Hello,

We make power adapters and cord sets for appliance brands. We now want a first finished product of our own, sold through retailers: a window cleaning robot for households that can't reach the outside of their panes. We plan 50,000 a year.

It works from one side of upright glass, single or double, framed or frameless, and must not drive off a free edge. It should turn round in a pane 350 mm wide, and pass under outside blinds that leave 105 mm. People lean out of a window to place it, so 1.5 kg is the limit. We want at least 60 mm/s straight up the glass. A strip of up to 10 mm along the frame may stay unwiped; corners can be finished by hand. It carries at least 40 ml of water and wets the glass ahead, forwards or backwards. Reckon with an hour's use a fortnight for five years.

It runs on our 24 V, 3 A adapter with its 5.5 m cord. That ends in a right-angle 5.5 x 2.5 mm barrel plug with an M10 x 0.75 lock ring. If the mains fail, the robot must hold on for 15 minutes and call for help.

Our 4 mm safety rope goes with it. The rope's fixing on the robot must take 900 N. Users will also pull the robot off the pane while it is still holding, with up to 150 N.

The wiping pad comes off by hand for washing. Hard water will clog whatever wets the glass, so that must come out with an ordinary screwdriver. Our line does hand assembly with electric screwdrivers and bench presses.

Parts and assembly should stay below 38 euros, without adapter and rope.

Kind regards,
Head of product, adapters and cord sets

---

**What has to hold 1.3 kg on wet glass**

The robot works from one side, and the glass may be double, so magnets with a partner inside are out. That leaves suction. I budget 1.3 kg, or 13 N, plus 1 N for water and hanging cord. A wet pad drags with perhaps 0.4 of the force that presses it on.

The outline comes from the 350 mm pane. A round body would turn most easily, but a round pad leaves large unwiped corners. I take a square with a free roller at each corner, 97 mm from the middle both ways and 20.6 mm across. Turning on the spot, it sweeps 2 x (137.2 + 10.3) = 295 mm.

One radial fan in the middle empties the room under the body. A 68 mm impeller at 20,000 rpm has a tip speed of 71 m/s. Half of ρu² is 0.5 x 1.2 x 71² = 3,000 Pa, which I take as the working vacuum.

If the pad were fixed to the body, nobody could say how the load splits between pad and drive. Suppose the pad took half of it. Its drag would rise to 15 N, and the drive would need a friction of over 0.75. So the pad sits on a plate of its own, which slides 1.5 mm each way on four posts under four springs. Each spring gives 0.79 N/mm x 5.6 mm = 4.4 N, so 18 N together. A thin rubber lip seals plate to body over the whole travel, and I estimate 4 N for it. The vacuum acts on the body out to the middle of that lip, about 136 x 189 mm, which gives 3,000 Pa x 0.0257 m² = 77 N. Less 22 N for the pad and 3 N for the edge probes, 52 N is left for the drive.

**Getting up the pane**

Climbing takes 14 N plus 0.4 x 25 N, or 24 N. Two driven wheels with castors would carry only half the load, 26 N, and would need a friction of 0.92. Two tracks put all 52 N on driven rubber and need 0.46. With the plate pushed right in, springs and lip take more, the tracks keep about 45 N, and the figure rises to 0.6. Steering is by running the tracks at different speeds.

Each track is a bought T5 belt of 50 teeth, 17.5 mm wide, with a 3 mm soft cover. It runs round two 22-tooth wheels 70 mm apart. Each wheel needs 24 N x 17.5 mm / 2 = 0.21 N m, or 0.24 with the plate right in.

The robot must also stand still on a wall without power. A spur train would run back and need a brake. A single-start worm of module 0.5 and 8 mm pitch diameter has 3.6 degrees of lead and locks itself. For the 128:1 I want, a worm wheel alone would need 128 teeth and be 64 mm across, while the track is only 42 mm high. So the worm turns a 32-tooth wheel, and a 4:1 planetary stage sits inside the drive wheel. A brushed motor of 8 mN m gives 0.008 x 32 x 0.40 x 4 x 0.92 = 0.377 N m, which I rate at 0.37. At 5,000 rpm the wheel makes 39 rpm, and the track runs at 72 mm/s. A 623 ball bearing takes the worm's thrust both ways.

The 38 euros decide two things here. I expect brushed motors to last some 130 hours of use, so I don't pay for brushless drives. And the left drive is the right one turned round, as the rear spray is the front one, so each of their pieces needs one tool.

**Edges, water and a dead socket**

Inside each corner roller a sprung plunger rests on the glass. At a free edge it drops 2.2 mm and moves its flag in a photo-interrupter. The probes stand 97 mm out and the pad's opening begins at 59 mm along the travel. That leaves 38 mm, less up to 5 mm in which the plunger's round nose rolls off the edge. The remaining 33 mm are nearly half a second at full speed before the vacuum opens.

Each end has a tank and a 16 mm mesh atomiser. Its disc sits 33 mm above the glass and leans 30 degrees toward it, so the mist lands about 50 mm ahead of the pad. A felt on the tank's floor feeds a wick at any heading.

A battery for normal running would need about 67 Wh per hour, seven times the pack I use, and would add some 400 g. So the pack of 14.8 V and 0.65 Ah serves only when the mains fail. The fan then slows to 16,500 rpm and 2,040 Pa. That still presses the robot on with 52 N, and 0.4 x 52 = 21 N of friction holds 14 N.

The safety rope can't hang on screws in plastic. A T-shaped plate of 5 mm stainless steel comes up through the base from the glass side, with its head under the floor and its eye above the roof. A frame from the same sheet is pressed into the roof from below and steadies the plate.

**Making and joining it**

At 50,000 a year the plastics are injection moulded. ABS serves for base, shell, handle, pad plate and tanks. Glass-filled nylon holds the gears' centres, acetal makes the wheels, and glass-filled PBT makes the fan, since it hardly swells in the damp. The worms are turned brass. Seals are moulded rubber; pad layers and gaskets are die cut. Motors, belts, bearings, shafts, atomisers and battery are bought.

Thirteen keyed sockets on the main board are alike only where the leads have the same job. The leads run round the fan, and a wall on its bracket keeps them off the spinning bell. The boards are to come varnished, with their sockets kept free, which the model doesn't show.

The base carries everything, and comes with the corner sleeves and rollers welded in. Edge probes, drives, fan, tanks, board and battery go in one after another, mostly from above. The shell closes with four screws, and the pad plate goes on last from the glass side. The pad peels off its hook tape. Two screws free each spray panel, and the atomiser sits behind it.

**Check against the brief**

- Upright glass from one side: 52 N on the tracks by calculation. The vacuum, and the air's push on the pad plate, which this leaves out, are to be measured before the springs are settled.
- Pane of 350 mm: 295 mm swept, so there is room. Whether the tracks can drag the pad round isn't shown; the torque and grip for it have to be worked out.
- Height of 105 mm: met, 92 mm over the handle, with 26 mm for the fingers.
- Mass of 1.5 kg: 1.3 kg by estimate, to be weighed.
- 60 mm/s: 72 mm/s by calculation. The grip of the soft cover on wet glass, 0.6 at worst in a straight climb, is to be tested.
- Unwiped strip of 10 mm: met, 5.8 mm between pad and frame. The price of the corner units is an unwiped corner about 28 mm wide.
- 40 ml: met, 54 ml in two tanks, some of which stays in the felts. It wets ahead both ways.
- Free edges: to be tested, with the 33 mm in hand.
- Mains failure, 15 minutes: 9.6 Wh / 25 W = 23 minutes with a fresh pack; an aged, cold pack is to be tested. A buzzer on the main board calls with 85 dB at 100 mm. That is 65 dB at 1 m, and about 35 dB behind closed glazing, too faint to count on. A louder one must replace it; whether that is heard indoors over the fan is to be tested.
- Rope, 900 N: to be tested. Pulled straight out, the shoulders of a 2.66 mm plate would press on the ABS with about 39 MPa, close to yield. Pulled sideways at the eye, 5 mm above the roof, such a plate would bend with 900 N x 5 mm / 16.5 mm³ = 270 MPa, above the yield of soft 304. At 5 mm the shoulders press with 39 x 2.66 / 5 = 21 MPa, and the plate, held by the frame 6.8 mm below the eye, bends with 900 N x 6.8 mm / 58.3 mm³ = 105 MPa. Pulled edgeways, even this plate would press on a bare 2.8 mm roof with at least 900 N / (5 mm x 2.8 mm) = 64 MPa, far above yield. The eye stands 41 mm above the plate's seat in the base and the frame 34.2 mm, so the frame takes 900 N x 41 / 34.2 = 1,080 N. It presses on the ABS with 1,080 N / (10 mm x 5 mm) = 22 MPa, and ribs at its ends carry this into the roof. From there it goes through the shell's tongue and four screws to the base. Toward the robot's middle the roof itself backs only the frame's top 1 mm, and the pocket's 2.4 mm wall the rest; the wall's stress must be calculated, and ribs added if it is too weak. These are the weakest places I know of in the fall path. No robot should go to a customer before plate, frame, roof and shell screws have passed a pull test with 900 N in every direction.
- Pull of 150 N: 38 N on each of the handle's four screws, to be tested.
- Adapter: its plug and lock ring fit the socket on the roof. A steady climb draws 1.9 + 2 x 0.3 + 0.1, and 0.2 for spraying and charging, or 2.8 A. If the fan's peak and both tracks' current limits coincided, the sum would be about 3.5 A. So while the fan draws more than its usual 1.9 A, up to its peak of 2.2 A, the controller holds each track to its rated 0.3 A and stops spraying and charging. With 0.1 A for the boards that makes 2.2 + 2 x 0.3 + 0.1 = 2.9 A. At 1.9 A the tracks may reach their limits of 0.48 A, but spraying and charging stop then too, which makes 1.9 + 2 x 0.48 + 0.1 = 2.96 A. That is too close to 3 A to call met: measure the currents, and lower the tracks' limits if need be. The controller's program isn't in the model yet.
- Five years' use: to be tested, above all the motors' brushes.
- Pad off by hand: met, only four strips of hook tape hold it.
- Clogged parts out by screwdriver: to be tested for the slack of the atomiser's two wires. Two screws free the spray panel. The atomiser's sleeve reaches 43 mm above the glass, and an opening that ended at 38 mm would hold it back. This one ends at 45 mm, so the sleeve comes straight out.
- Assembly with screwdrivers and presses: met. Wheels, tanks, handle, impeller and corner sleeves are welded by ultrasound, the fan's rotor is balanced and the pad is sewn, which your line can't do. So these groups are bought in finished, and their suppliers' work belongs in the costing.
- 38 euros: not costed, so open until quotes and assembly time are added up, before tools are ordered. Brushed motors, shared tools and a small battery serve it.

There is one fan, for the price. If it fails, only the rope is left. This stays open: I have to ask whether you will take that risk, and have no answer yet. In any case the rope's plate and the frame round it must hold 900 N in every direction.

design.py (build123d, millimetres) builds the pieces and their assembly, and ends with product, the parts list, where each made piece names the folder of its shop programs. Its other words: bodies: what moves as one, the first standing still; joins: how the copies of a body hold; joints: a tree, each at 0 in the pose drawn; holds_by: the pair that keeps a setting, or hand, or load; stops: copies that meet at the end of a range; couples: gears, screws, belts and cables; followers: pushed along until they touch; springs: their two ends; cables: drawn only; order: each copy with the way it comes from, and how far; show: about six seconds of the product at work; stands: false if it is held, hung or bolted down; mounted: what a wall, door or bench holds; planet: wheels on a carrier; bends: pressed aside as the other moves; yearly: how many are made in a year; spec: the ratings, loads, sizes and flows of such a product; drives: what moves each axis. Part 1 of 4:

FILE: design.py
"""Square tracked window cleaning robot with a central suction fan and two ultrasonic sprays."""

import math
from functools import cache

from build123d import *


# The robot's frame: X along the tracks, Y across them, Z away from the glass, which is Z = 0.
CLIMB = 28

# Mouldings and screws
DRAFT, FINE_DRAFT = 1, 0.6
WALL, EAR_WALL, FLOOR, THIN, RIB, WEB = 2.8, 2.2, 2, 1.8, 1.2, 1.6
SCREW_D, SCREW_L, PILOT, CLEAR, BOSS = 2.9, 9.5, 2.3, 3.3, 6  # thread-forming, for the load-bearing joints
SMALL_D, SMALL_L, SMALL_PILOT, SMALL_CLEAR, SMALL_BOSS = 2.2, 6.5, 1.7, 2.5, 4.6  # for boards and covers
FAN_SCREW_L = 25
WASHER_D, WASHER_T = 9, 0.8  # ISO 7093 M3
DIRECTOR_W, DIRECTOR_H, SHEAR = 0.6, 0.3, 0.25  # what melts in an ultrasonic weld: a ridge, or a round seat's interference
COVE, RIB_COVE = 0.9, 0.6  # radii of inside corners: between walls, and at the roots of ribs and small bosses
PLAN_COVE = COVE + 0.3  # where upright walls meet, so that the floor's cove runs round
CORNERS = [(1, 1), (-1, 1), (-1, -1), (1, -1)]

# Body
HALF = 103.5  # half the side, at the seam
CORNER = 97  # corner units from the middle, both ways
EAR_R, EAR_BLEND = 9.7, 6
FIELD_Z, DIP_Z, FLOOR_Z, SEAM_Z, TOP_Z = 5, 7.6, 10, 22, 56  # middle field, track surround, outer floor, seam, top
FIELD_X, FIELD_Y = 56.5, 44.3  # half sizes of the middle field
DIP_X, DIP_Y = 63.5, 90  # half sizes of the track surround
WELL_X, WELL_Y = 56.9, 72.4  # outer edges of the track wells
GUIDE_X = 10  # two ribs set each drive off the middle field
FLOOR_RIBS, ROOF_RIBS, ROOF_RIB_H = (-24.5, -8, 8, 24.5), (-75, -62, -50, 50, 62, 75), 4
FIELD_RIB_Y, POCKET_RIB_Y, FIELD_RIB_T, FIELD_RIB_Z, CROSS_RIB_Z = 39.6, 26, 1, 16, 19  # ribs that hang the middle field from the drives' lugs
BEAD_W, BEAD_H = 1.4, 0.3  # under the inner edge of each drive's gasket
TONGUE_T, TONGUE_H, TONGUE_END = 1, 2, 83
SHELL_R, SHELL_EDGE = 9, 7  # corner and top edge radii of the top shell
EAR_BAND, EAR_SLOPE = 3, 25  # the shell's ears: straight height, then degrees into the corner
TOWER_AT, TOWER_BORE, TOWER_Z = (79.5, 46), 6.6, 42  # shell screws
HOLLOW_D, HOLLOW_FLAT, HOLLOW_DEPTH = 92, 68, 1  # dish under the handle
VENTS, VENT_PITCH, VENT_W, VENT_H, VENT_Z = 19, 5.5, 2.2, 15, 37  # exhaust slots in both side walls

# Intake
DISH_R, GROOVE_R, GROOVE_W, GROOVE_Z, CENTRE_R = 38, 32.2, 1.6, 12, 19.8
SLOTS, SLOT_IN, SLOT_OUT, SLOT_SWEEP = 15, 22.8, 29.2, 23  # slanted slots: radii of their ends, degrees between them
SLOT_W_IN, SLOT_W_OUT = 1.5, 3
INLET_D, INLET_Z = 64.4, 16.2  # wall round the fan's inlet
SPRUE_D, SPRUE_WELL_D, SPRUE_WELL_H = 5.5, 6.5, 0.5  # the base's sprue is drilled off in a well under the centre disc
SPRUE_WELL_Z = FIELD_Z + SPRUE_WELL_H + SPRUE_WELL_D / 2 * math.tan(math.radians(31))  # the drill's point

# What the middle field carries
WINDOW_AT, WINDOW_W, WINDOW_L, WINDOW_R = (42, -24.6), 8.5, 21.5, 1.5
RECESS_X0, RECESS_X1, RECESS_Y, RECESS_W, RECESS_DEPTH = -55.3, -29, -36.4, 11.6, 2.2  # master switch under its cover
SWITCH_X, SWITCH_Z, SWITCH_HOLES, SWITCH_THROW = -43, 15.5, 15, 3
SWITCH_SLOT = (9, 6)
LABEL_T, LABEL_R = 0.2, 0.8
DISC_D = 38
RATING_AT, RATING_SIZE = (-49.8, 1), (13, 48)
SERIAL_AT, SERIAL_SIZE = (51.4, 15.3), (9, 43)

# Pad and pad plate
PAD_HALF, PAD_NOTCH, PAD_SHOULDER, PAD_NOTCH_R, PAD_SHOULDER_R = 101.5, 84, 79, 14, 7
PAD_OPENING, PAD_OPENING_R = (118, 149), 4
CLOTH_T, PAD_FOAM_T, BACKING_T = 2, 1.5, 0.5  # microfibre, foam, backing
PLATE_Z = CLOTH_T + PAD_FOAM_T + BACKING_T
PLATE_HALF, PLATE_NOTCH_R, PLATE_SHOULDER_R = 103, 11.5, 3
PLATE_OPENING, LIP_T, LIP_Z = (114.4, 145.4), 1.4, 2.5
HEM_W, HEM_T = 3, 0.25  # overlock seam round both edges of the pad
PLATE_OUT, PLATE_IN = 1.5, 1.5  # travel toward the glass and away from it
PLATE_TOP, SKIRT_T, SKIRT_Z = PLATE_Z + WALL, 1.6, FLOOR_Z - PLATE_IN
TAPE_SIZE, TAPE_R, TAPE_AT, TAPE_T = (8, 150), 2, 96.5, 0.75  # low-profile hook-and-loop tape, each half of the mated 1.5
SEAL_OPENING, SEAL_R, SEAL_W = (2 * DIP_X + 1.4, 2 * DIP_Y + 1.4), 4.7, 7  # lip seal between plate and base
SEAL_FOOT, SEAL_FOOT_T, SEAL_ROOT, SEAL_TIP = 3, 0.9, 1.4, 0.4
SEAL_PRELOAD = 0.7  # what is left of the lip's bend with the plate right out
SEAL_H = FLOOR_Z - PLATE_TOP + PLATE_OUT + SEAL_PRELOAD
POST_AT, POST_END, POCKET_D = (84, 67), 9.3, 13.6  # the plate slides on four posts
CUP_D, CUP_BORE = 12.6, 9.8
CUP_Z = POST_END + PLATE_OUT + THIN
PLATE_SPRING = dict(wire=0.7, outer=8.8, active_coils=5, free_length=15, fitted_length=SEAM_Z - CUP_Z)

# Corner units; their x points along the diagonal toward the fan
PROBE_D, PROBE_NOSE_R = 11.4, 6.2
PROBE_BORE, PROBE_SEAT, PROBE_FLANGE_D, PROBE_FLANGE_T = 8.5, 4.6, 13.8, 1.4
PROBE_DROP, FLAG_D, FLAG_Z, FLAG_GUIDE = 2.2, 2, 26.4, 2.5
SLEEVE_BORE, SLEEVE_MOUTH, SLEEVE_LEAD, SLEEVE_FOOT_D, SLEEVE_Z0, SLEEVE_FOOT_Z = 11.9, 13.2, 1.2, 19.6, 2.5, 4.3
SLEEVE_D, SLEEVE_SPIGOT_D, SLEEVE_Z1 = 15.2, 14.2, 14.3
ROLLER_D, ROLLER_Z0, ROLLER_Z1 = 20.6, 4.5, 9.8
CAP_Z, CAP_D, CAP_W, CAP_SCREW_X, CAP_SEAT_H = 19, 14.4, 10, 18, 1.5
CAP_STAY = 5.2  # from here outward the shell holds the cap down
SENSOR_Z, SENSOR_SCREW_X, SENSOR_PEG, SENSOR_PEG_D = 29.5, 9.5, (9.5, 4.6), 1.6
SENSOR_OUTLINE = [(-4.2, -4.2, 2.5), (3, -4.2, 1), (6, -7, 1), (21, -7, 1), (21, 7, 1), (6, 7, 1), (3, 4.2, 1), (-4.2, 4.2, 2.5)]
SENSOR_PLUG = (17.5, 0)
FORK_SIZE, FORK_GAP, FORK_DEPTH, FORK_LEGS = (4.2, 6.4, 5.4), 3, 3.9, (2.5, 5)
PROBE_SPRING = dict(wire=0.45, outer=7.4, active_coils=9, free_length=21.5, fitted_length=CAP_Z - PROBE_SEAT)

# Track drives; their x runs along the track, y away from the glass and z outward along the axles
TRACK_MID, TRACK_W = 59.2, 17.5
TRACK_PLAY = 0.35  # between the belt and each flange
WHEEL_X = 35  # both wheels from the middle
TRACK_PITCH, TOOTH_H, TOOTH_ROOT, TOOTH_TIP, BELT_BACK, CORD_RISE = 5, 1.2, 2.65, 1.8, 1, 0.4  # T5 belt of ISO 17396
WHEEL_TEETH, TREAD_T = 22, 3
WHEEL_R = round(WHEEL_TEETH * TRACK_PITCH / (2 * math.pi) - CORD_RISE, 1)  # the belt's cord runs on the pitch circle
TRACK_R, TRACK_L = WHEEL_R + BELT_BACK + TREAD_T, 4 * WHEEL_X + WHEEL_TEETH * TRACK_PITCH
FLANGE_R, GATE_FLAT, FLANGE_T, RIM_R, SPIGOT_R = 18.3, 17.8, 1, 13.9, 15.4
WHEEL_Z0, WHEEL_Z1 = (TRACK_MID + s * (TRACK_W / 2 + TRACK_PLAY + FLANGE_T) for s in (-1, 1))
END_PLAY = 0.2  # at each thrust face
CASE_Z0, CASE_SPLIT, CASE_Z1 = 46, 70, 72
FOOT_Y, TRACK_SLOT_X, TRACK_SLOT_Z = 4, 50, 48.5  # the pale rim and its slot
CASE_R = TRACK_R + 0.9  # room round the track, too little for a tooth to jump
BRIM_X, BRIM_Y, BRIM_W = 61, DIP_Z + FLOOR + 1.2, 4.5  # sealing flange
LUG_X, LUG_Y, LUG_Z, LUG_T, LUG_HOLE = 66, 20, (51.5, 64.5), 2.6, 3.5
TIE_X, TIE_Z = 8, 61  # screws that tie the half housings
SHAFT_D, SHAFT_Z0, DRIVE_SHAFT_L, IDLER_SHAFT_L, SEAT_BORE, RUNNING_BORE, LAND = 3, 44, 45, 30, 3.1, 3.2, 6.5
MODULE, BACKLASH = 0.5, 0.1
SUN_TEETH, PLANET_TEETH, WORM_WHEEL_TEETH = 15, 15, 32
RING_TEETH = SUN_TEETH + 2 * PLANET_TEETH
ORBIT = MODULE * (SUN_TEETH + PLANET_TEETH) / 2
PLANET_RATIO = 1 + RING_TEETH / SUN_TEETH
GEAR_Z, RING_D, CARRIER_D, SQUARE, PLANET_PIN_D = 63.2, 27, 20, 6, 3
TOOTH_LEAD = 0.4  # chamfer on the ends of teeth that slide into mesh
WORM_D, WORM_BORE, WORM_GROOVE, WORM_WHEEL_W = 8, 2.32, 0.35, 4  # pitch diameter, groove's floor
WORM_END, WORM_HUB, WORM_HUB_D, WORM_BORE_L = 4.5, 5, 6.5, 10.3  # the thread's ends from the mesh
WORM_NECK, WORM_NECK_D, JOURNAL_END = 1.8, 4.5, 1
BEARING_BORE, BEARING_D, BEARING_W, BEARING_SHOULDER_D = 3, 10, 4, 8  # ball bearing 623
CLIP_GROOVE_D, CLIP_GROOVE_W, CLIP_D, CLIP_T = 2.3, 0.7, 6, 0.6  # E-clip DIN 6799
SET_SCREW_D, SET_SCREW_L = 2, 2.5
MOTOR_D, MOTOR_FLATS, MOTOR_L, ENCODER_L, MOTOR_X = 24.2, 18.3, 42, 6, 22.8  # 290 motor
MOTOR_BOSS_D, MOTOR_BOSS_H, MOTOR_SHAFT_D, MOTOR_SHAFT_L, MOTOR_SHAFT_FLAT = 8, 2, 2.3, 12, 0.85
MOTOR_PLAY, MOTOR_PAD_GAP = 0.4, 0.7  # round the can, and over its flats
MOTOR_PAD, MOTOR_PAD_R, MOTOR_PAD_T, MOTOR_PAD_X = (18, 12), 1.5, 1, -8
WORM_Y = TRACK_R + (MODULE * WORM_WHEEL_TEETH + WORM_D) / 2
WORM_Z = CASE_Z1 + MOTOR_PAD_GAP + MOTOR_FLATS / 2
COVER_SCREWS, COVER_EAR_T = [(-30, 23), (33, 42.8), (47.6, 23.2)], 3
COVER_TIES = [(0,), (-90,), (120, 180)]  # the ways in which each screw's boss is tied to the walls
DRIVE_GASKET_T = 2

# Fan
CASING_Z, CASING_D, EYE_D = 17.5, 83, 27
VANES, VANE_IN = 12, 36.8
FAN_POST_R, FAN_POST_ANGLES = 46, (0, 144, 216)
IMPELLER_D, BLADES, SHROUD_Z, BLADE_Z0, BLADE_Z1, IMPELLER_T = 68, 9, 20.2, 21.7, 27, 1.6
HUB_Z, FAN_SHAFT_D, FAN_SHAFT_FLAT, HUB_PRESS, SHROUD_PEG_D = 22, 4, 1.5, 0.02, 1.15
BALANCE_R, BALANCE_W, BALANCE_H = 31.5, 3, 0.6  # rim from which the unbalance is milled
GATE_RING_R = 5  # on the impeller's back
BRACKET_Z, DECK_Z = 30, 35  # bracket's underside; seats of motor and main board
FAN_MOTOR_HOLES_R, BELL_D, BELL_Z0, BELL_Z1, DRIVER_D = 24.5, 35, 38.5, 48.5, 43
GUARD_R, GUARD_T, GUARD_GAP, GUARD_SLOT, FAN_LEAD_ANGLE = 22.1, 1.7, 8, 6, 20  # wall that keeps all leads off the bell
FAN_GASKET_T = 2

# Boards
BOARD_T, SMALL_BOARD_T = 1.6, 1.2
BOARD_X0, BOARD_X1, BOARD_Y, BOARD_HOLE_D = -41, 65, 42, 58
BOARD_SCREWS = [(58, 24), (58, -24), (-16, 37), (-16, -37)]
BOARD_PINS, BOARD_PIN_D, BOARD_PIN_HOLE = [(35, 11), (-33, 3)], 2.2, 2.7  # they lead the pressure hose onto its tap
LIGHT_Z, LIGHT_AT, LIGHT_SIZE = 13.6, (46.2, -24.6), (16, 24)
LIGHT_SCREWS, LIGHT_PLUG, LED_LEGS = [(4.3, -8.5), (4.3, 8.5)], (4.3, 0), 2.54
TAP_AT, TAP_D, TAP_SEAT, TAP_Z = (58.6, 12), 3.2, 19, 24.5  # pressure tap into the suction room
BUTTON_AT, BUTTON_D, BUTTON_FLOOR_Z, BUTTON_STEM_D = (56, 0), 12, 47, 4
PUSH_ON_BORE, PUSH_ON_D, PUSH_ON_H, PUSH_ON_T = 3, 9.7, 1.2, 0.2  # push-on clip
TACT_W, TACT_H, TACT_BODY_H, TACT_BUTTON_D, TACT_TRAVEL = 6, 5, 3.5, 3.5, 0.25
BOARD_TOP = DECK_Z + BOARD_T
BUTTON_GAP, BUTTON_ROOF = 0.5, TOP_Z - THIN  # idle stroke before the switch
BUTTON_OVERTRAVEL = 0.5  # from the switch's click to the skirt's stop
BUTTON_SPRING = dict(wire=0.45, outer=6.4, active_coils=4, free_length=11, fitted_length=BUTTON_ROOF - BUTTON_FLOOR_Z)
BUZZER_AT, BUZZER_D, BUZZER_H, BUZZER_PITCH = (46.5, -34.5), 12, 9.5, 7.6
SOCKETS = {  # keyed sockets on the main board, alike only where their pins are: x, y, turn, pins, pitch
    "supply": (-34.5, 36.5, 0, 2, 2.5), "battery": (-34.5, -36.5, 0, 3, 2.5), "switch": (-24.5, -37.5, 0, 2, 2), "fan": (36.5, -5, 90, 4, 2.5),
    "left motor": (-3, 38, 0, 5, 2), "right motor": (-3, -38, 0, 5, 2), "front spray": (61.5, -10, 90, 2, 1.25), "rear spray": (-37.5, 0, 90, 2, 1.25),
    "light": (61.5, -17, 90, 2, 1.5), "edge 1": (61.5, 31.5, 90, 3, 1.25), "edge 2": (-37.5, 13, 90, 3, 1.25), "edge 3": (-37.5, -13, 90, 3, 1.25),
    "edge 4": (61.5, -35, 90, 3, 1.25)}
HEADERS = {  # JST XH, PH and ZH and Molex PicoBlade, by pitch: body beyond the end pins, its two sides, height, mated height, hole
    2.5: dict(name="XH", end=2.45, sides=(-3.4, 2.35), high=7, mated=9.8, hole=1),
    2: dict(name="PH", end=1.95, sides=(-2.8, 1.7), high=6, mated=8, hole=0.75),
    1.5: dict(name="ZH", end=1.5, sides=(-2.2, 1.3), high=4.5, mated=5.6, hole=0.73),
    1.25: dict(name="PicoBlade", end=1.5, sides=(-1.15, 2.05), high=4.2, mated=5.7, hole=0.5)}
HEADER_WALL, HEADER_FLOOR = 0.5, 1
LIGHT_SOCKET = SOCKETS["light"][3:]  # pins and pitch, at both ends of the lamp's lead

# Spray
PANEL_FOOT, PANEL_HEAD, PANEL_Z1 = 80, 60, 45  # trapezoid panel in each end wall, tall enough for the atomiser's seal to come out behind it
NOZZLE_Z, SPRAY_TILT, MOUTH_Z, MOUTH_D = 33, 30, 29, 11  # the disc, its lean toward the glass, and the panel's opening
PANEL_SCREW_AT, PANEL_SEAT_X, PANEL_SPIGOT = (17.5, 28), 97, 0.8
FEEDER_AT, FEEDER_D = (25, 28), 2  # post on the panel's back, which takes the gate
TANK_X0, TANK_X1, TANK_W, TANK_Z0, TANK_Z1 = 69, 88, 66, 18.3, 49  # 27 ml each
TANK_FEET, FILL_D, NECK_D = (93.5, FLOOR_RIBS[-1]), 9, 12
FILL_X = (TANK_X0 + TANK_X1) / 2
NECK_GASKET, NECK_GASKET_R, NECK_GASKET_T = (18, 28), 3, 6  # squeezed between tank and roof
SOCKET_D, SOCKET_BORE, SOCKET_H, ATOMISER_D, ATOMISER_T, WICK_D = 23.4, 20, 11.8, 16, 0.8, 7
DISC_SEAL_BORE, DISC_SEAL_LIP, DISC_SEAL_T, SEAL_SQUEEZE, WIRE_SLOT, PLUG_VENT = 16.6, 11, 3.6, 0.3, 2.4, 0.8
SEAL_KEY_W, SEAL_KEY_H = 3.6, 3  # clocks the slanting disc in its socket
FELT_SIZE, FELT_R, FELT_T = (13, 59.6), 2, 12
PLUG_HEAD_D, PLUG_TAB, PLUG_RECESS = 15, 13, 1

# Supply, handle and rope
BATTERY_SIZE, BATTERY_X, BATTERY_Z, CRADLE_Z = (21, 56, 30), -55.5, 14.8, 26
CUSHION_SIZE, CUSHION_R, CUSHION_T, CRADLE_RIB_Y = (18, 44), 2, 3, 14
JACK_AT, JACK_D, JACK_FLATS, CORD_ANGLE = (-82, 66), 12, 11, 168
ROPE_AT, ROPE_D = (-93, TOWER_AT[1]), 4
ANCHOR_W, ANCHOR_HEAD, ANCHOR_T, ANCHOR_Z = 14, (26, 5), 5, 15.3  # T-shaped; its shoulders bear at ANCHOR_Z
ANCHOR_EYE, EYE_SINK, EYE_Z = 4.5, 6, 61  # countersunk on both sides, so that no edge cuts the rope
FRAME_SIZE, FRAME_Z = (11, 19), TOP_Z - THIN - ANCHOR_T  # frame in the roof round the anchor, from the same sheet
HANDLE_W, HANDLE_FOOT, HANDLE_SHOULDER, HANDLE_Z, HANDLE_R = 26, 80, 60, 92, 22
ARCH_FOOT, ARCH_SHOULDER, ARCH_Z, HANDLE_SCREWS = 51, 45, 82, (5.5, 68.5)  # 26 clear for four fingers
HANDLE_RIBS = (-40, -24, -8, 8, 24, 40)

BOTTOM = (Align.CENTER, Align.CENTER, Align.MIN)


# ---------------------------------------------------------------- features that many pieces use


def edges_at(shape, z):
    """The edges that lie level at this height."""
    return shape.edges().filter_by(lambda edge: all(abs((edge @ t).Z - z) < 0.001 for t in (0, 0.5, 1)))


def blended(solid, narrow, wide, tip, root):
    """A drafted solid between two heights: rounded with tip at its narrow end, and coved with root into the floor at its wide end."""
    if tip:
        solid = solid.fillet(tip, edges_at(solid, narrow))
    if root:
        plan = Face.make_rect(8 * HALF, 8 * HALF, level(wide))
        floor = Solid.extrude(plan, (0, 0, wide - narrow))
        standing = solid.fuse(floor).solid()
        solid = standing.fillet(root, [e for e in edges_at(standing, wide) if e.length < 7 * HALF or e.geom_type != GeomType.LINE]).cut(floor).solid()
    return solid


def pull(sketch, amount, draft=DRAFT, mode=Mode.ADD, tip=0, root=0):
    """Extrudes a level sketch up or down, thinning by the draft as it goes; tip and root are radii at its narrow and its wide end."""
    solids = []
    for face in sketch.faces():
        solid, z = Solid.extrude(face, (0, 0, amount)), face.center().Z
        if draft:
            sides = [f for f in solid.faces() if f.bounding_box().size.Z > abs(amount) / 2]
            solid = solid.draft(sides, Plane(face.center(), z_dir=(0, 0, amount)), draft)
        solids.append(blended(solid, *((z, z + amount) if draft < 0 else (z + amount, z)), tip, root))
    add(solids, mode=mode)


def level(z):
    return Plane.XY.offset(z)


def rounds(places, d, z0, z1, draft=0, mode=Mode.ADD, tip=0, root=0):
    """Round bosses that are d across at z0 and, with draft, grow toward z1; tip and root are radii at z0 and z1."""
    r0, r1, high, low = d / 2, d / 2 + abs(z1 - z0) * math.tan(math.radians(draft)), abs(z1 - z0), level(min(z0, z1))
    boss = Solid.make_cone(*((r0, r1) if z0 < z1 else (r1, r0)), high, low) if draft else Solid.make_cylinder(r0, high, low)
    with Locations(*places):
        add(blended(boss, z0, z1, tip, root), mode=mode)


def holes(places, d, z0, z1, draft=0, tip=0):
    rounds(places, d, z0, z1, draft, Mode.SUBTRACT, tip)


def pilots(places, d, z0, z1):
    """Cored holes for thread-forming screws that enter at z0: d across in their middle, with draft."""
    holes(places, d + slope(abs(z1 - z0), FINE_DRAFT), z0, z1, -FINE_DRAFT)


def block(x0, x1, y0, y1, z0, z1, r=0, draft=DRAFT, mode=Mode.ADD, tip=0, root=0):
    """A rectangle with corners of radius r at z0, pulled to z1."""
    with BuildSketch(level(z0)) as plan:
        span(x0, x1, y0, y1, r)
    pull(plan.sketch, z1 - z0, draft, mode, tip, root)


def span(x0, x1, y0, y1, r=0, mode=Mode.ADD):
    with Locations(((x0 + x1) / 2, (y0 + y1) / 2)):
        if r:
            RectangleRounded(abs(x1 - x0), abs(y1 - y0), r, mode=mode)
        else:
            Rectangle(abs(x1 - x0), abs(y1 - y0), mode=mode)


def turned(points, mode=Mode.ADD, at=(0, 0)):
    """Revolves a half section of (radius, z) or (radius, z, fillet) about the upright through at."""
    with BuildSketch(Plane((*at, 0), x_dir=(1, 0, 0), z_dir=(0, -1, 0))) as section:
        add(outline(points))
    revolve(section.sketch, Axis((*at, 0), (0, 0, 1)), mode=mode)


def director(sketch, way=1):
    """An energy director on a strip DIRECTOR_W wide. It is drawn as moulded, and sinks into the other piece as it melts."""
    pull(sketch, way * DIRECTOR_H, 40)


def outline(points):
    """The face inside (x, y) or (x, y, corner radius)."""
    with BuildSketch() as shape:
        Polygon(*[p[:2] for p in points], align=None)
        for x, y, radius in (p for p in points if len(p) > 2 and p[2]):
            fillet(shape.vertices().sort_by_distance((x, y, 0))[0], radius)
    return shape.sketch


def coved(sketch, radius=PLAN_COVE):
    """The outline of a level sketch, with its inside corners rounded."""
    face = Face(sketch.face().outer_wire())
    corners = [v for v in face.vertices() if sum(face.is_inside(Vector(v) + Vector(polar(0.1, a))) for a in range(5, 360, 10)) > 19]
    return Sketch([face.fillet_2d(radius, corners)])


def polar(r, degrees):
    return r * math.cos(math.radians(degrees)), r * math.sin(math.radians(degrees))


def four(x, y):
    return [(sx * x, sy * y) for sx, sy in CORNERS]


def slope(length, degrees=DRAFT):
    return length * math.tan(math.radians(degrees))


def notched_square(half, shoulder, notch, shoulder_r, notch_r):
    """Corner points of a square that is cut back round the corner units."""
    quarter = [(half, shoulder, shoulder_r), (notch, notch, notch_r), (shoulder, half, shoulder_r)]
    return [(x * c - y * s, x * s + y * c, r) for c, s in ((1, 0), (0, 1), (-1, 0), (0, -1)) for x, y, r in quarter]


def gear(teeth, tip=None, root=None, thinner=BACKLASH / 2, round_root=False):
    """An involute outline of 20 degrees with a tooth on +x."""
    pitch = MODULE * teeth / 2
    base, tip, root = pitch * math.cos(math.radians(20)), tip or pitch + MODULE, root or pitch - 1.25 * MODULE
    involute = lambda r: math.tan(a := math.acos(min(base / r, 1))) - a
    half = lambda r: math.degrees((math.pi * MODULE / 2 - thinner) / (2 * pitch) + involute(pitch) - involute(r))
    low, step = max(base, root), 360 / teeth
    with BuildSketch() as wheel:
        with BuildLine():
            for a in (k * step for k in range(teeth)):
                for side in (-1, 1):
                    ThreePointArc(*[polar(r, a + side * half(r)) for r in (low, (low + tip) / 2, tip)])
                    if low > root and not round_root:
                        Line(polar(root, a + side * half(low)), polar(low, a + side * half(low)))
                Line(polar(tip, a - half(tip)), polar(tip, a + half(tip)))
                if round_root:
                    ThreePointArc(polar(low, a + half(low)), polar(pitch - 1.4 * MODULE, a + step / 2), polar(low, a + step - half(low)))
                else:
                    Line(polar(root, a + half(low)), polar(root, a + step - half(low)))
        make_face()
    return wheel.sketch


def pin_row(pins, pitch):
    return [((k - (pins - 1) / 2) * pitch, 0) for k in range(pins)]


def header_holes(x, y, turn, pins, pitch):
    holes([(x + dx, y + dy) for dx, dy in (polar(along, turn) for along, _ in pin_row(pins, pitch))], HEADERS[pitch]["hole"], 0, BOARD_T)


def flat_piece(shape, thickness):
    with BuildPart() as piece:
        extrude(shape, thickness, dir=(0, 0, 1))
    return piece.part


# ---------------------------------------------------------------- body

FAN_POSTS = [polar(FAN_POST_R, a) for a in FAN_POST_ANGLES]
CAP_SCREWS = four(*[CORNER - CAP_SCREW_X / math.sqrt(2)] * 2)
SWITCH_SCREWS = [(SWITCH_X + s * SWITCH_HOLES / 2, RECESS_Y) for s in (-1, 1)]
LIGHT_BOSSES = [(LIGHT_AT[0] + x, LIGHT_AT[1] + y) for x, y in LIGHT_SCREWS]
TANK_SEAT = TANK_Z0 - THIN
GRILLE = [(0, FIELD_Z), (CENTRE_R, FIELD_Z), (GROOVE_R - GROOVE_W, GROOVE_Z), (GROOVE_R, GROOVE_Z), (DISH_R, FIELD_Z)]


def eared(inset=0.0, sides=0.0):
    """The body's outline at the seam: a square with an ear round each corner unit; the sides may stand further in."""
    with BuildSketch() as plan:
        Rectangle(2 * (HALF - inset - sides), 2 * (HALF - inset - sides))
        with Locations(*four(CORNER, CORNER)):
            Circle(EAR_R - inset)
        fillet([v for v in plan.vertices() if min(abs(v.X), abs(v.Y)) < CORNER - 1], EAR_BLEND + inset)
    return plan.sketch


def seam_strips(outer, inner, play=0.0):
    """Where the tongue runs: along the sides, and beside the spray panels."""
    with BuildSketch(level(SEAM_Z)) as strips:
        for s in (-1, 1):
            span(-TONGUE_END - play, TONGUE_END + play, s * inner, s * outer)
        for sx, sy in CORNERS:
            span(sx * inner, sx * outer, sy * (PANEL_FOOT / 2 + 4 - play), sy * (TONGUE_END + play))
    return strips.sketch


def lug_seat(z):
    """Height of a drive's lug, whose faces follow the housing's draft."""
    return LUG_Y + slope(CASE_SPLIT - z, FINE_DRAFT)


@cache
def make_base():
    inside, dip_top, field_top = FLOOR_Z + WALL, DIP_Z + FLOOR, FIELD_Z + FLOOR
    wide, long = BATTERY_SIZE[0] / 2 + 0.4, BATTERY_SIZE[1] / 2 + 0.4
    with BuildPart() as base:
        # Tray in three steps
        pull(Pos(0, 0, SEAM_Z) * eared(), FLOOR_Z - SEAM_Z)
        fillet(base.faces().sort_by(Axis.Z)[0].edges(), 0.8)
        block(-DIP_X, DIP_X, -DIP_Y, DIP_Y, FLOOR_Z, DIP_Z, 4, 3, root=COVE)
        block(-FIELD_X, FIELD_X, -FIELD_Y, FIELD_Y, DIP_Z, FIELD_Z)
        pull(Pos(0, 0, SEAM_Z) * eared(EAR_WALL, WALL - EAR_WALL), inside - SEAM_Z, mode=Mode.SUBTRACT, tip=WALL / 2)
        block(FLOOR - DIP_X, DIP_X - FLOOR, FLOOR - DIP_Y, DIP_Y - FLOOR, inside, dip_top, 2, 3, Mode.SUBTRACT, COVE)
        block(FLOOR - FIELD_X, FIELD_X - FLOOR, EAR_WALL - FIELD_Y, FIELD_Y - EAR_WALL, dip_top, field_top, PLAN_COVE, 3, Mode.SUBTRACT, COVE)
        pull(seam_strips(HALF - WALL + TONGUE_T, HALF - WALL), TONGUE_H)

        # Ribs stiffen the floor at both ends against the suction
        with BuildSketch(level(inside)) as ribs:
            for s in (-1, 1):
                for y in FLOOR_RIBS:
                    span(s * (DIP_X + 5.5), s * (HALF - 1.5), y - WEB / 2, y + WEB / 2)
                span(s * (DIP_X + 5), s * (DIP_X + 5 + WEB), -TOWER_AT[1], TOWER_AT[1])
            fillet([v for v in ribs.vertices() if abs(v.X) < HALF - WALL and abs(v.Y) < TOWER_AT[1] - 1], COVE)
        pull(ribs.sketch, TANK_SEAT - 0.5 - inside, root=RIB_COVE)

        # Ribs along the middle field and through the fan's posts carry its suction load to the battery pocket and to cross ribs between the lugs
        runs = [(-LUG_X, LUG_X, FIELD_RIB_Y), (RECESS_X1 + 1, LUG_X, -FIELD_RIB_Y), (0, LUG_X, 0)]
        runs += [(BATTERY_X + wide + RIB / 2, 0, s * POCKET_RIB_Y) for s in (-1, 1)]
        with BuildSketch(level(FIELD_RIB_Z)) as ribs:
            for x0, x1, y in runs:
                span(x0, x1, y - FIELD_RIB_T / 2, y + FIELD_RIB_T / 2)
            Circle((INLET_D + FLOOR) / 2, mode=Mode.SUBTRACT)
        for z0, x0, x1 in ((field_top, 0, FIELD_X - FLOOR + 0.5), (dip_top, FIELD_X - FLOOR, DIP_X - FLOOR + 0.5), (inside, DIP_X - FLOOR, LUG_X)):
            with BuildPart(mode=Mode.PRIVATE) as step:
                pull(ribs.sketch, z0 - FIELD_RIB_Z, -FINE_DRAFT, root=RIB_COVE)
                with BuildSketch(level(z0)) as floor:
                    for s in (-1, 1):
                        span(s * x0, s * x1, -FIELD_Y, FIELD_Y)
                pull(floor.sketch, FIELD_RIB_Z - z0, 0, Mode.INTERSECT)
            add(step.part)
        for x, y0, y1 in ((LUG_X, -LUG_Z[0], LUG_Z[0]), *[(-LUG_X, s * (long + RIB / 2), s * LUG_Z[0]) for s in (-1, 1)]):
            block(x - RIB / 2, x + RIB / 2, y0, y1, CROSS_RIB_Z, inside, 0, -FINE_DRAFT, root=RIB_COVE)

        # Track wells, each with a sealing bead and two guide ribs
        for s in (-1, 1):
            block(-WELL_X, WELL_X, s * FIELD_Y, s * WELL_Y, DIP_Z, dip_top, 0, -DRAFT, Mode.SUBTRACT)
            y = s * (FIELD_Y - EAR_WALL / 2)
            block(-WELL_X, WELL_X, y - BEAD_W / 2, y + BEAD_W / 2, dip_top, dip_top + BEAD_H, 0, 30)
        for sx, sy in CORNERS:
            block(sx * GUIDE_X - 0.9, sx * GUIDE_X + 0.9, sy * (FIELD_Y - 1), sy * (CASE_Z0 - 0.15), dip_top, FIELD_Z)
        for z in LUG_Z:
            rounds(four(LUG_X, z), BOSS, lug_seat(z), inside, FINE_DRAFT, root=COVE)
            pilots(four(LUG_X, z), PILOT, lug_seat(z), inside - 0.8)

        # Intake dish, slotted cone and inlet wall
        turned([(0, FIELD_Z), (DISH_R + 1, FIELD_Z), (DISH_R + 1, field_top), (INLET_D / 2 + FLOOR, GROOVE_Z + 0.5), (INLET_D / 2 + FLOOR - 0.1, INLET_Z),
                (INLET_D / 2 + 0.1, INLET_Z), (INLET_D / 2, GROOVE_Z + FLOOR, COVE), (GROOVE_R - GROOVE_W - 0.6, GROOVE_Z + FLOOR), (CENTRE_R - 0.6, field_top),
                (SPRUE_WELL_D, field_top, FLOOR), (1, SPRUE_WELL_Z + FLOOR), (0, SPRUE_WELL_Z + FLOOR)])
        turned([(0, FIELD_Z), (SPRUE_WELL_D / 2 + 0.1, FIELD_Z), (SPRUE_WELL_D / 2, FIELD_Z + SPRUE_WELL_H), (0, SPRUE_WELL_Z)], Mode.SUBTRACT)
        turned([(CENTRE_R, FIELD_Z - 1), *GRILLE[1:], (DISH_R, FIELD_Z - 1)], Mode.SUBTRACT)
        near, far = Vector(polar(SLOT_IN, 0)), Vector(polar(SLOT_OUT, SLOT_SWEEP))
        along = (far - near).normalized()
        sides = [along.rotate(Axis.Z, s * math.degrees(math.acos((SLOT_W_IN - SLOT_W_OUT) / 2 / (far - near).length))) for s in (-1, 1)]
        with BuildSketch() as slot:
            with BuildLine():
                ThreePointArc(near + sides[0] * SLOT_W_IN / 2, near - along * SLOT_W_IN / 2, near + sides[1] * SLOT_W_IN / 2)
                ThreePointArc(far + sides[0] * SLOT_W_OUT / 2, far + along * SLOT_W_OUT / 2, far + sides[1] * SLOT_W_OUT / 2)
                for side in sides:
                    Line(near + side * SLOT_W_IN / 2, far + side * SLOT_W_OUT / 2)
            make_face()
        with BuildSketch(level(FIELD_Z)) as slots:
            with PolarLocations(0, SLOTS):
                add(slot.sketch)
        pull(slots.sketch, INLET_Z - FIELD_Z, FINE_DRAFT, Mode.SUBTRACT)
        rounds(FAN_POSTS, BOSS, CASING_Z, field_top, FINE_DRAFT, root=COVE)
        pilots(FAN_POSTS, PILOT, CASING_Z, field_top - 0.5)

        # Master switch: recess with a finger scoop, slot and two bosses
        y0, y1, roof = RECESS_Y - RECESS_W / 2, RECESS_Y + RECESS_W / 2, FIELD_Z + RECESS_DEPTH
        block(1 - FIELD_X, RECESS_X1 + 5, 1 - FIELD_Y, y1 + FLOOR, field_top - 1, dip_top)
        block(RECESS_X0, RECESS_X1, y0, y1, FIELD_Z, roof, 1.2, mode=Mode.SUBTRACT)
        with Locations((RECESS_X1 - 1, RECESS_Y, FIELD_Z)):
            Cone(RECESS_W / 2 - 0.2, 1.5, RECESS_DEPTH - 0.3, align=BOTTOM, mode=Mode.SUBTRACT)
        block(SWITCH_X - SWITCH_SLOT[0] / 2, SWITCH_X + SWITCH_SLOT[0] / 2, RECESS_Y - SWITCH_SLOT[1] / 2, RECESS_Y + SWITCH_SLOT[1] / 2, roof, dip_top, 1.5, 0, Mode.SUBTRACT)
        rounds(SWITCH_SCREWS, SMALL_BOSS, SWITCH_Z, dip_top, FINE_DRAFT, root=RIB_COVE - 0.1)
        holes(SWITCH_SCREWS, SMALL_PILOT, SWITCH_Z, dip_top - 0.8)

        # Light window and its board's bosses; pressure tap
        x, y = WINDOW_AT
        block(x - WINDOW_W / 2, x + WINDOW_W / 2, y - WINDOW_L / 2, y + WINDOW_L / 2, FIELD_Z, field_top, WINDOW_R, 0, Mode.SUBTRACT)
        rounds(LIGHT_BOSSES, SMALL_BOSS, LIGHT_Z, field_top, FINE_DRAFT, root=RIB_COVE - 0.1)
        holes(LIGHT_BOSSES, SMALL_PILOT, LIGHT_Z, field_top)
        turned([(0, dip_top), (TAP_D - 0.2, dip_top), (TAP_D - 0.35, TAP_SEAT), (TAP_D / 2 + 0.05, TAP_SEAT), (TAP_D / 2, TAP_Z - 1.2), (TAP_D / 2 - 0.5, TAP_Z), (0, TAP_Z)], at=TAP_AT)
        turned([(0, DIP_Z), (1.5, DIP_Z), (1.35, TAP_SEAT - THIN), (0.65, TAP_SEAT - 1), (0.6, TAP_Z), (0, TAP_Z)], Mode.SUBTRACT, TAP_AT)

        # Spring pockets with the plate's posts
        rounds(four(*POST_AT), POCKET_D + 2 * THIN, SEAM_Z + THIN, inside, DRAFT, tip=COVE + THIN, root=COVE)
        holes(four(*POST_AT), POCKET_D, SEAM_Z, FLOOR_Z, DRAFT, COVE)
        rounds(four(*POST_AT), BOSS, POST_END, SEAM_Z, FINE_DRAFT, root=RIB_COVE - 0.1)
        pilots(four(*POST_AT), PILOT, POST_END, SEAM_Z - 2)

        # The rope's anchor comes through the floor from the glass side; ribs carry its jerk to the wall and the nearest tower
        x, y = ROPE_AT
        thick, stem, head = ANCHOR_T / 2, ANCHOR_W / 2, ANCHOR_HEAD[0] / 2
        with BuildSketch(level(inside)) as stays:
            for s in (-1, 1):
                span(1.5 - HALF, x, y + s * stem - WEB / 2, y + s * stem + WEB / 2)
                SlotArc(Edge.make_line((x, y + s * stem), (-TOWER_AT[0], TOWER_AT[1])), WEB)
        pull(stays.sketch, SEAM_Z - 1 - inside, FINE_DRAFT, root=RIB_COVE)
        for half, top, root in ((head, ANCHOR_Z + 3.7, COVE), (stem, SEAM_Z, 0)):
            block(x - thick - 2.3, x + thick + THIN, y - half - 2.3, y + half + 2.3, inside, top, 1.5, root=root)
        block(x - thick - 0.3, x + thick + 0.3, y - head - 0.4, y + head + 0.4, FLOOR_Z, ANCHOR_Z, 0, DRAFT, Mode.SUBTRACT)
        block(x - thick - 0.15, x + thick + 0.15, y - stem - 0.15, y + stem + 0.15, ANCHOR_Z, SEAM_Z - 3, 0, 2, Mode.SUBTRACT)
        block(x - thick + 0.03, x + thick - 0.03, y - stem + 0.03, y + stem - 0.03, SEAM_Z - 3, SEAM_Z, 0, 0, Mode.SUBTRACT)

        # Towers for the shell's screws
        rounds(four(*TOWER_AT), TOWER_BORE + 2 * THIN, TOWER_Z, inside, FINE_DRAFT, root=COVE)
        holes(four(*TOWER_AT), TOWER_BORE, TOWER_Z - FLOOR, FLOOR_Z, FINE_DRAFT)
        holes(four(*TOWER_AT), CLEAR, TOWER_Z - FLOOR, TOWER_Z)

        # Seats of the corner units and tanks
        holes(four(CORNER, CORNER), SLEEVE_SPIGOT_D + 0.1, FLOOR_Z, inside + WALL / 2)
        for places, top in ((CAP_SCREWS, CAP_Z), (four(*TANK_FEET), TANK_SEAT)):
            rounds(places, SMALL_BOSS, top, inside, FINE_DRAFT, root=RIB_COVE)
            holes(places, SMALL_PILOT, top, top - 5.4)

        # Battery pocket: a wall all round, on two cross ribs
        for z0, x0, x1 in ((inside, BATTERY_X - wide - 5, FLOOR - DIP_X), (dip_top, FLOOR - DIP_X - 0.5, FLOOR - FIELD_X), (field_top, FLOOR - FIELD_X - 0.5, BATTERY_X + wide + 5)):
            with BuildPart(mode=Mode.PRIVATE) as pocket:
                with BuildSketch(level(CRADLE_Z)) as ring:
                    span(BATTERY_X - wide - RIB, BATTERY_X + wide + RIB, -long - RIB, long + RIB, 2.2)
                    span(BATTERY_X - wide, BATTERY_X + wide, -long, long, 1, Mode.SUBTRACT)
                pull(ring.sketch, z0 - CRADLE_Z, -FINE_DRAFT, root=RIB_COVE)
                for y in (-CRADLE_RIB_Y, CRADLE_RIB_Y) if z0 < inside else ():
                    block(BATTERY_X - wide - 0.5, BATTERY_X + wide + 0.5, y - RIB / 2, y + RIB / 2, inside, z0, 0, -FINE_DRAFT, root=RIB_COVE)
                block(x0, x1, -2 * long, 2 * long, z0, CRADLE_Z, 0, 0, Mode.INTERSECT)
            add(pocket.part)
    return base.part


def panel_outline(play=0.0):
    """The spray panel, seen along X: (y, z)."""
    return [(-PANEL_FOOT / 2 - play, SEAM_Z), (PANEL_FOOT / 2 + play, SEAM_Z), (PANEL_HEAD / 2 + play, PANEL_Z1 + play, 3), (-PANEL_HEAD / 2 - play, PANEL_Z1 + play, 3)]


def shell_body(inset):
    """The top shell as a solid, less inset all round."""
    band = SEAM_Z + EAR_BAND
    side, ears = HALF - inset - slope(EAR_BAND), min(inset, EAR_WALL)
    with BuildPart() as body:
        block(-side, side, -side, side, band, TOP_Z - inset, SHELL_R - inset)
        fillet(body.faces().sort_by(Axis.Z)[-1].edges(), SHELL_EDGE - inset)
        pull(Pos(0, 0, SEAM_Z) * eared(ears, inset - ears), EAR_BAND)
        pull(Pos(0, 0, band) * eared(ears + slope(EAR_BAND), inset - ears), 11, EAR_SLOPE)
        with Locations((0, 0, TOP_Z - HOLLOW_DEPTH - inset)):
            Cone(HOLLOW_FLAT / 2 + inset / 6, HOLLOW_D / 2 + inset / 6, HOLLOW_DEPTH, align=BOTTOM, mode=Mode.SUBTRACT)
    return body.part


def vent_slots(side):
    with BuildPart() as slots:
        with BuildSketch(Plane.XZ.offset(-side * (HALF + 1))) as row:
            with Locations((0, VENT_Z)), GridLocations(VENT_PITCH, 0, VENTS, 1):
                SlotOverall(VENT_H, VENT_W, rotation=90)
        extrude(row.sketch, WALL + 2, dir=(0, -side, 0))
    return slots.part


def fill_recess(play=0.0):
    """Plan of a fill plug's head with its pull tab, about the neck."""
    with BuildSketch() as plan:
        Circle(PLUG_HEAD_D / 2 + play)
        span(-3.5 - play, 3.5 + play, 0, PLUG_TAB + 8 * play, 3)
    return plan.sketch


@cache
def make_top_shell():
    under = TOP_Z - WALL
    with BuildPart() as shell:
        add(shell_body(0))
        add(shell_body(WALL), mode=Mode.SUBTRACT)
        pull(seam_strips(HALF - WALL + TONGUE_T + 0.1, HALF - WALL - 1, 0.3), TONGUE_H + 0.3, mode=Mode.SUBTRACT)

        # Notches for the spray panels, and the exhaust slots
        for s in (-1, 1):
            with BuildSketch(Plane.YZ.offset(s * (HALF + 1))) as notch:
                add(outline(panel_outline(0.2)))
            extrude(notch.sketch, WALL + 2, dir=(-s, 0, 0), mode=Mode.SUBTRACT)
            add(vent_slots(s), mode=Mode.SUBTRACT)

        # Bosses for the shell's screws; ribs that hold the battery down
        rounds(four(*TOWER_AT), BOSS, TOWER_Z, under, FINE_DRAFT)
        pilots(four(*TOWER_AT), PILOT, TOWER_Z, under)
        for y in (-CRADLE_RIB_Y, CRADLE_RIB_Y):
            block(BATTERY_X - 7, BATTERY_X + 7, y - 0.65, y + 0.65, under, BATTERY_Z + BATTERY_SIZE[2] + CUSHION_T - 1, 0, FINE_DRAFT)

        # A rib in each ear holds the probe cap's rim down
        ear, band = EAR_R - EAR_WALL + 0.2, SEAM_Z + EAR_BAND
        with BuildSketch(Plane.XZ.offset(-WEB / 2)) as stay:
            Polygon((CAP_STAY, SEAM_Z), (ear, SEAM_Z), (ear, band), (CAP_STAY, band + slope(ear - CAP_STAY, 90 - EAR_SLOPE)), align=None)
        with Locations(*[Rot(0, 0, 45 + 90 * k) * Pos(CORNER * math.sqrt(2), 0) for k in range(4)]):
            add(Solid.extrude(stay.sketch.face(), (0, -WEB, 0)))

        # Handle seats, between the ribs that stiffen the roof
        holes(four(*HANDLE_SCREWS), CLEAR, under, TOP_Z)
        for y in ROOF_RIBS:
            block(-DIP_X, DIP_X, y - WEB / 2, y + WEB / 2, under, under - ROOF_RIB_H, 0, FINE_DRAFT)
        for sx, sy in CORNERS:
            for x in (DIP_X / 3, DIP_X):
                block(sx * x - WEB / 2, sx * x + WEB / 2, sy * (ROOF_RIBS[3] - 1), sy * (ROOF_RIBS[-1] + 1), under, under - ROOF_RIB_H, 0, FINE_DRAFT)

        # The button's cup, the DC socket, and the ribbed pocket of the frame that steadies the rope's anchor
        rounds([BUTTON_AT], BUTTON_D + 3.4, BUTTON_FLOOR_Z - WEB, under, DRAFT)
        holes([BUTTON_AT], BUTTON_D + 0.4, BUTTON_FLOOR_Z, TOP_Z, FINE_DRAFT)
        holes([BUTTON_AT], BUTTON_STEM_D + 0.4, BUTTON_FLOOR_Z - WEB, BUTTON_FLOOR_Z)
        with BuildSketch(level(under)) as jack:
            with Locations(JACK_AT):
                Circle(JACK_D / 2 + 0.1)
                Rectangle(2 * JACK_D, JACK_FLATS + 0.2, mode=Mode.INTERSECT)
        pull(jack.sketch, WALL, 0, Mode.SUBTRACT)
        x, y = ROPE_AT
        thick, stem = ANCHOR_T / 2 + 0.7, ANCHOR_W / 2 + 0.7  # wider than the frame's slot, so that the anchor leans on steel
        wide, long = FRAME_SIZE[0] / 2, FRAME_SIZE[1] / 2
        block(x - wide - 2.4, x + wide + 2.4, y - long - 2.4, y + long + 2.4, under + 0.5, FRAME_Z, 4)
        for s in (-1, 1):
            for rib in (x - 4, x):
                block(rib - WEB / 2, rib + WEB / 2, y + s * (long + 1), y + s * (long + 8.5), under + 0.5, FRAME_Z, 0, FINE_DRAFT)
        block(x - thick, x + thick, y - stem, y + stem, TOP_Z, under, 0, -DRAFT, Mode.SUBTRACT)
        block(x - wide - 0.02, x + wide + 0.02, y - long - 0.02, y + long + 0.02, FRAME_Z, FRAME_Z + ANCHOR_T, 0.5, FINE_DRAFT, Mode.SUBTRACT)

        # Recesses for the fill plugs
        for turn in (0, 180):
            place = Rot(0, 0, turn) * Pos(FILL_X, 0, TOP_Z)
            pull(place * fill_recess(0.4), -PLUG_RECESS, 3, Mode.SUBTRACT)
        holes([(FILL_X, 0), (-FILL_X, 0)], NECK_D + 0.9, under, TOP_Z)
    return shell.part


def arch(grown=0.0, half_width=HANDLE_W):
    """The room under the handle."""
    lean = math.atan2(ARCH_Z - TOP_Z, ARCH_FOOT - ARCH_SHOULDER)
    foot, shoulder = ARCH_FOOT + grown / math.sin(lean), ARCH_SHOULDER + grown * math.tan(lean / 2)
    with BuildPart() as room:
        with BuildSketch(Plane.YZ) as side:
            add(outline([(-foot, TOP_Z), (foot, TOP_Z), (shoulder, ARCH_Z + grown, 12 + grown), (-shoulder, ARCH_Z + grown, 12 + grown)]))
        extrude(side.sketch, half_width, both=True)
    return room.part


def handle_body(inset):
    lean = math.atan2(HANDLE_Z - TOP_Z, HANDLE_FOOT - HANDLE_SHOULDER)
    foot, shoulder = HANDLE_FOOT - inset / math.sin(lean), HANDLE_SHOULDER - inset * math.tan(lean / 2)
    with BuildPart() as body:
        with BuildSketch(Plane.YZ) as side:
            add(outline([(-foot, TOP_Z), (foot, TOP_Z), (shoulder, HANDLE_Z - inset, HANDLE_R - inset), (-shoulder, HANDLE_Z - inset, HANDLE_R - inset)]))
        extrude(side.sketch, HANDLE_W, both=True)
        block(inset - HANDLE_W / 2, HANDLE_W / 2 - inset, -2 * foot, 2 * foot, TOP_Z, HANDLE_Z + 1, 0, DRAFT, Mode.INTERSECT)
        flanks = body.faces().sort_by(Axis.X)
        fillet([e for f in (flanks[0], flanks[-1]) for e in f.edges() if e.center().Z > TOP_Z + 0.1], 3.5 - inset)
    return body.part

@cache
def make_handle():
    with BuildPart() as ribs:
        for y in HANDLE_RIBS:
            block(-HANDLE_W, HANDLE_W, y - 0.7, y + 0.7, HANDLE_Z, TOP_Z, 0, FINE_DRAFT)
        block(-0.7, 0.7, -ARCH_SHOULDER, ARCH_SHOULDER, HANDLE_Z, TOP_Z, 0, FINE_DRAFT)  # with the grip welded on, this web makes the handle a box
        rounds(four(*HANDLE_SCREWS), BOSS, TOP_Z, HANDLE_Z, FINE_DRAFT)
        add(handle_body(FLOOR / 2), mode=Mode.INTERSECT)
        add(arch(FLOOR), mode=Mode.SUBTRACT)
    with BuildPart() as handle:
        add(handle_body(0))
        add(handle_body(FLOOR), mode=Mode.SUBTRACT)
        add(ribs.part)
        pilots(four(*HANDLE_SCREWS), PILOT, TOP_Z, TOP_Z + 13)
        add(arch(), mode=Mode.SUBTRACT)
    return handle.part


GRIP_W = HANDLE_W - 2 * FLOOR - 1.4


@cache
def make_handle_grip():
    """Closes the handle from below; it is welded to the ribs."""
    with BuildPart() as grip:
        add(arch(FLOOR))
        block(-GRIP_W / 2, GRIP_W / 2, -HANDLE_FOOT, HANDLE_FOOT, TOP_Z, HANDLE_Z, 0, FINE_DRAFT, Mode.INTERSECT)
        add(arch(), mode=Mode.SUBTRACT)
        with BuildSketch(level(ARCH_Z + FLOOR)) as seams:
            Rectangle(DIRECTOR_W, 2 * HANDLE_RIBS[-2] + 16)
            with Locations(*[(0, y) for y in HANDLE_RIBS[1:-1]]):
                Rectangle(GRIP_W - 2, DIRECTOR_W)
        director(seams.sketch)
    return grip.part


BUTTON_FOOT, BUTTON_GATE_FLAT = BUTTON_FLOOR_Z + BUTTON_GAP + TACT_TRAVEL + BUTTON_OVERTRAVEL, BUTTON_D / 2 - 0.5
PUSH_ON_Z = BUTTON_FLOOR_Z - WEB


@cache
def make_button():
    """Flush with the roof. It sits with its spring in the shell's cup, and a push-on clip on its stem keeps both there; its skirt spares the switch a hard push."""
    r, stem, end, shoulder, tip = BUTTON_D / 2, BUTTON_STEM_D / 2, PUSH_ON_BORE / 2, PUSH_ON_Z - 0.7, BOARD_TOP + TACT_H + BUTTON_GAP
    with BuildPart() as button:
        turned([(0, tip), (end - 0.3, tip), (end, tip + 0.5), (end, shoulder), (stem, shoulder), (stem + 0.1, BUTTON_ROOF), (r - 1.7, BUTTON_ROOF), (r - 1.55, BUTTON_FOOT), (r + 0.08, BUTTON_FOOT),
                (r, TOP_Z, 0.8), (0, TOP_Z)])
        with BuildSketch(Plane.XZ) as flat:  # sinks the gate's scar
            Polygon((BUTTON_GATE_FLAT, BUTTON_FOOT), (r + 1, BUTTON_FOOT), (r + 1, TOP_Z), (BUTTON_GATE_FLAT - 0.1, TOP_Z), align=None)
        extrude(flat.sketch, r, both=True, mode=Mode.SUBTRACT)
    return button.part


@cache
def make_light_window():
    w, l = WINDOW_W / 2 - 0.1, WINDOW_L / 2 - 0.1
    with BuildPart() as window:
        block(-w, w, -l, l, FLOOR, 0, WINDOW_R - 0.1)
        block(-w - 0.9, w + 0.9, -l - 1, l + 1, FLOOR, FLOOR + RIB, 2.2)
        block(1.3 - w, w - 1.3, 1.3 - l, l - 1.3, FLOOR + RIB, 1.4, 0.8, mode=Mode.SUBTRACT)
    return window.part


@cache
def make_switch_cover():
    """Silicone bung, lifted out at the finger scoop; its hollow stem seals the switch's slot, and two barbs keep it in."""
    w, l = SWITCH_SLOT[0] / 2 + 0.15, SWITCH_SLOT[1] / 2 + 0.15
    inside = DIP_Z + FLOOR - FIELD_Z
    top = inside + 1.2
    with BuildPart() as cover:
        block(RECESS_X0 - SWITCH_X + 0.15, RECESS_X1 - SWITCH_X - 0.15, 0.15 - RECESS_W / 2, RECESS_W / 2 - 0.15, 0, RECESS_DEPTH, 1.5)
        block(-w, w, -l, l, RECESS_DEPTH, top, 1.6, 0)
        with BuildSketch(Plane.YZ) as barbs:
            Polygon((-l - 0.4, inside), (l + 0.4, inside), (l + 0.4, inside + 0.3), (l, top), (-l, top), (-l - 0.4, inside + 0.3), align=None)
        extrude(barbs.sketch, w - 1.8, both=True)
        block(RIB - w, w - RIB, RIB - l, l - RIB, top, 1, 0.5, 0, Mode.SUBTRACT)
    return cover.part


@cache
def make_centre_disc():
    return flat_piece(Circle(DISC_D / 2), LABEL_T)


@cache
def make_rating_label():
    return flat_piece(RectangleRounded(*RATING_SIZE, LABEL_R), LABEL_T)


@cache
def make_serial_label():
    return flat_piece(RectangleRounded(*SERIAL_SIZE, LABEL_R), LABEL_T)


ANCHOR_OUTLINE = [(s * x, y, r) for s in (1, -1) for x, y, r in [(ANCHOR_HEAD[0] / 2, -ANCHOR_HEAD[1], 1.5), (ANCHOR_HEAD[0] / 2, 0, 1.5), (ANCHOR_W / 2, 0, 0),
                                                                 (ANCHOR_W / 2, EYE_Z - ANCHOR_Z + ANCHOR_W / 2, ANCHOR_W / 2 - 1)][::s]]


@cache
def make_rope_anchor():
    """Its head lies under the base's floor, so that no screw bears a pull straight out; a sideways pull also loads the shell's screws. Its eye stands above the roof, where the rope can be seen and renewed."""
    with BuildPart() as anchor:
        extrude(outline(ANCHOR_OUTLINE), ANCHOR_T, dir=(0, 0, 1))
        holes([(0, EYE_Z - ANCHOR_Z)], ANCHOR_EYE, 0, ANCHOR_T)
        chamfer([e for e in anchor.edges() if e.is_closed], (EYE_SINK - ANCHOR_EYE) / 2)
    return anchor.part


@cache
def make_anchor_frame():
    """Pressed into the roof from below, it spreads the rope's sideways pull; a chamfer leads the anchor in."""
    wide, long, thick, stem = FRAME_SIZE[0] / 2, FRAME_SIZE[1] / 2, ANCHOR_T / 2 + 0.35, ANCHOR_W / 2 + 0.35
    with BuildPart() as frame:
        block(-wide, wide, -long, long, 0, ANCHOR_T, 0.5, 0)
        block(-thick, thick, -stem, stem, 0, ANCHOR_T, 0.5, 0, Mode.SUBTRACT)
        block(-thick - 0.5, thick + 0.5, -stem - 0.5, stem + 0.5, 0, 0.7, 0, 40, Mode.SUBTRACT)
    return frame.part


@cache
def make_battery_cushion():
    return flat_piece(RectangleRounded(*CUSHION_SIZE, CUSHION_R), CUSHION_T)


# ---------------------------------------------------------------- pad and pad plate

PAD_OUTLINE = notched_square(PAD_HALF, PAD_SHOULDER, PAD_NOTCH, PAD_SHOULDER_R, PAD_NOTCH_R)


def plate_outline(inset):
    notch = CORNER - PLATE_NOTCH_R - inset
    return outline(notched_square(PLATE_HALF - inset, notch, notch, PLATE_SHOULDER_R - inset, PLATE_NOTCH_R + inset))


@cache
def make_pad_plate():
    top, (wide, long) = PLATE_TOP, (PLATE_OPENING[0] / 2, PLATE_OPENING[1] / 2)
    with BuildPart() as plate:
        pull(Pos(0, 0, PLATE_Z) * plate_outline(0), SKIRT_Z - PLATE_Z)
        pull(Pos(0, 0, SKIRT_Z) * plate_outline(SKIRT_T), top - SKIRT_Z, mode=Mode.SUBTRACT)  # the skirt is the inward stop

        # Room for the base's track surround
        block(-SEAL_OPENING[0] / 2, SEAL_OPENING[0] / 2, -SEAL_OPENING[1] / 2, SEAL_OPENING[1] / 2, top, PLATE_Z + FLOOR, SEAL_R, 3, Mode.SUBTRACT)

        # Lip that centres the pad, round the opening for tracks and intake
        block(-wide - LIP_T, wide + LIP_T, -long - LIP_T, long + LIP_T, PLATE_Z, LIP_Z, PAD_OPENING_R - 0.6)
        block(-wide, wide, -long, long, LIP_Z, top, PAD_OPENING_R - 0.6 - LIP_T, -DRAFT, Mode.SUBTRACT)

        # Ribs across both ends, outside the seal
        inner = SEAL_OPENING[0] / 2 + SEAL_W + 3
        for s in (-1, 1):
            block(s * inner, s * (inner + WEB), 1 - PLATE_HALF, PLATE_HALF - 1, top, SKIRT_Z - 0.3)
            for y in range(-54, 55, 18):
                block(s * (inner + WEB / 2), s * (PLATE_HALF - 1), y - WEB / 2, y + WEB / 2, top, SKIRT_Z - 0.3)
            block(s * POST_AT[0], s * (POST_AT[0] + WEB), -54, 54, top, SKIRT_Z - 0.3)

        # Cups that slide on the base's posts and carry the springs
        rounds(four(*POST_AT), CUP_D, CUP_Z, top, DRAFT)
        holes(four(*POST_AT), CUP_BORE, CUP_Z - THIN, PLATE_Z, DRAFT)
        holes(four(*POST_AT), BOSS + 0.5, CUP_Z - THIN, CUP_Z)

        # Beds as deep as the mated tapes, so that the pad lies flat on the plate
        with BuildSketch(level(PLATE_Z)) as beds:
            with PolarLocations(TAPE_AT, 4):
                RectangleRounded(TAPE_SIZE[0] + 0.6, TAPE_SIZE[1] + 0.6, TAPE_R + 0.3)
        pull(beds.sketch, 2 * TAPE_T, 3, Mode.SUBTRACT)
    return plate.part


def pad_layer(thickness):
    with BuildSketch() as layer:
        add(outline(PAD_OUTLINE))
        RectangleRounded(*PAD_OPENING, PAD_OPENING_R, mode=Mode.SUBTRACT)
    return flat_piece(layer.sketch, thickness)


@cache
def make_pad_cloth():
    return pad_layer(CLOTH_T)


@cache
def make_pad_foam():
    return pad_layer(PAD_FOAM_T)


@cache
def make_pad_backing():
    return pad_layer(BACKING_T)
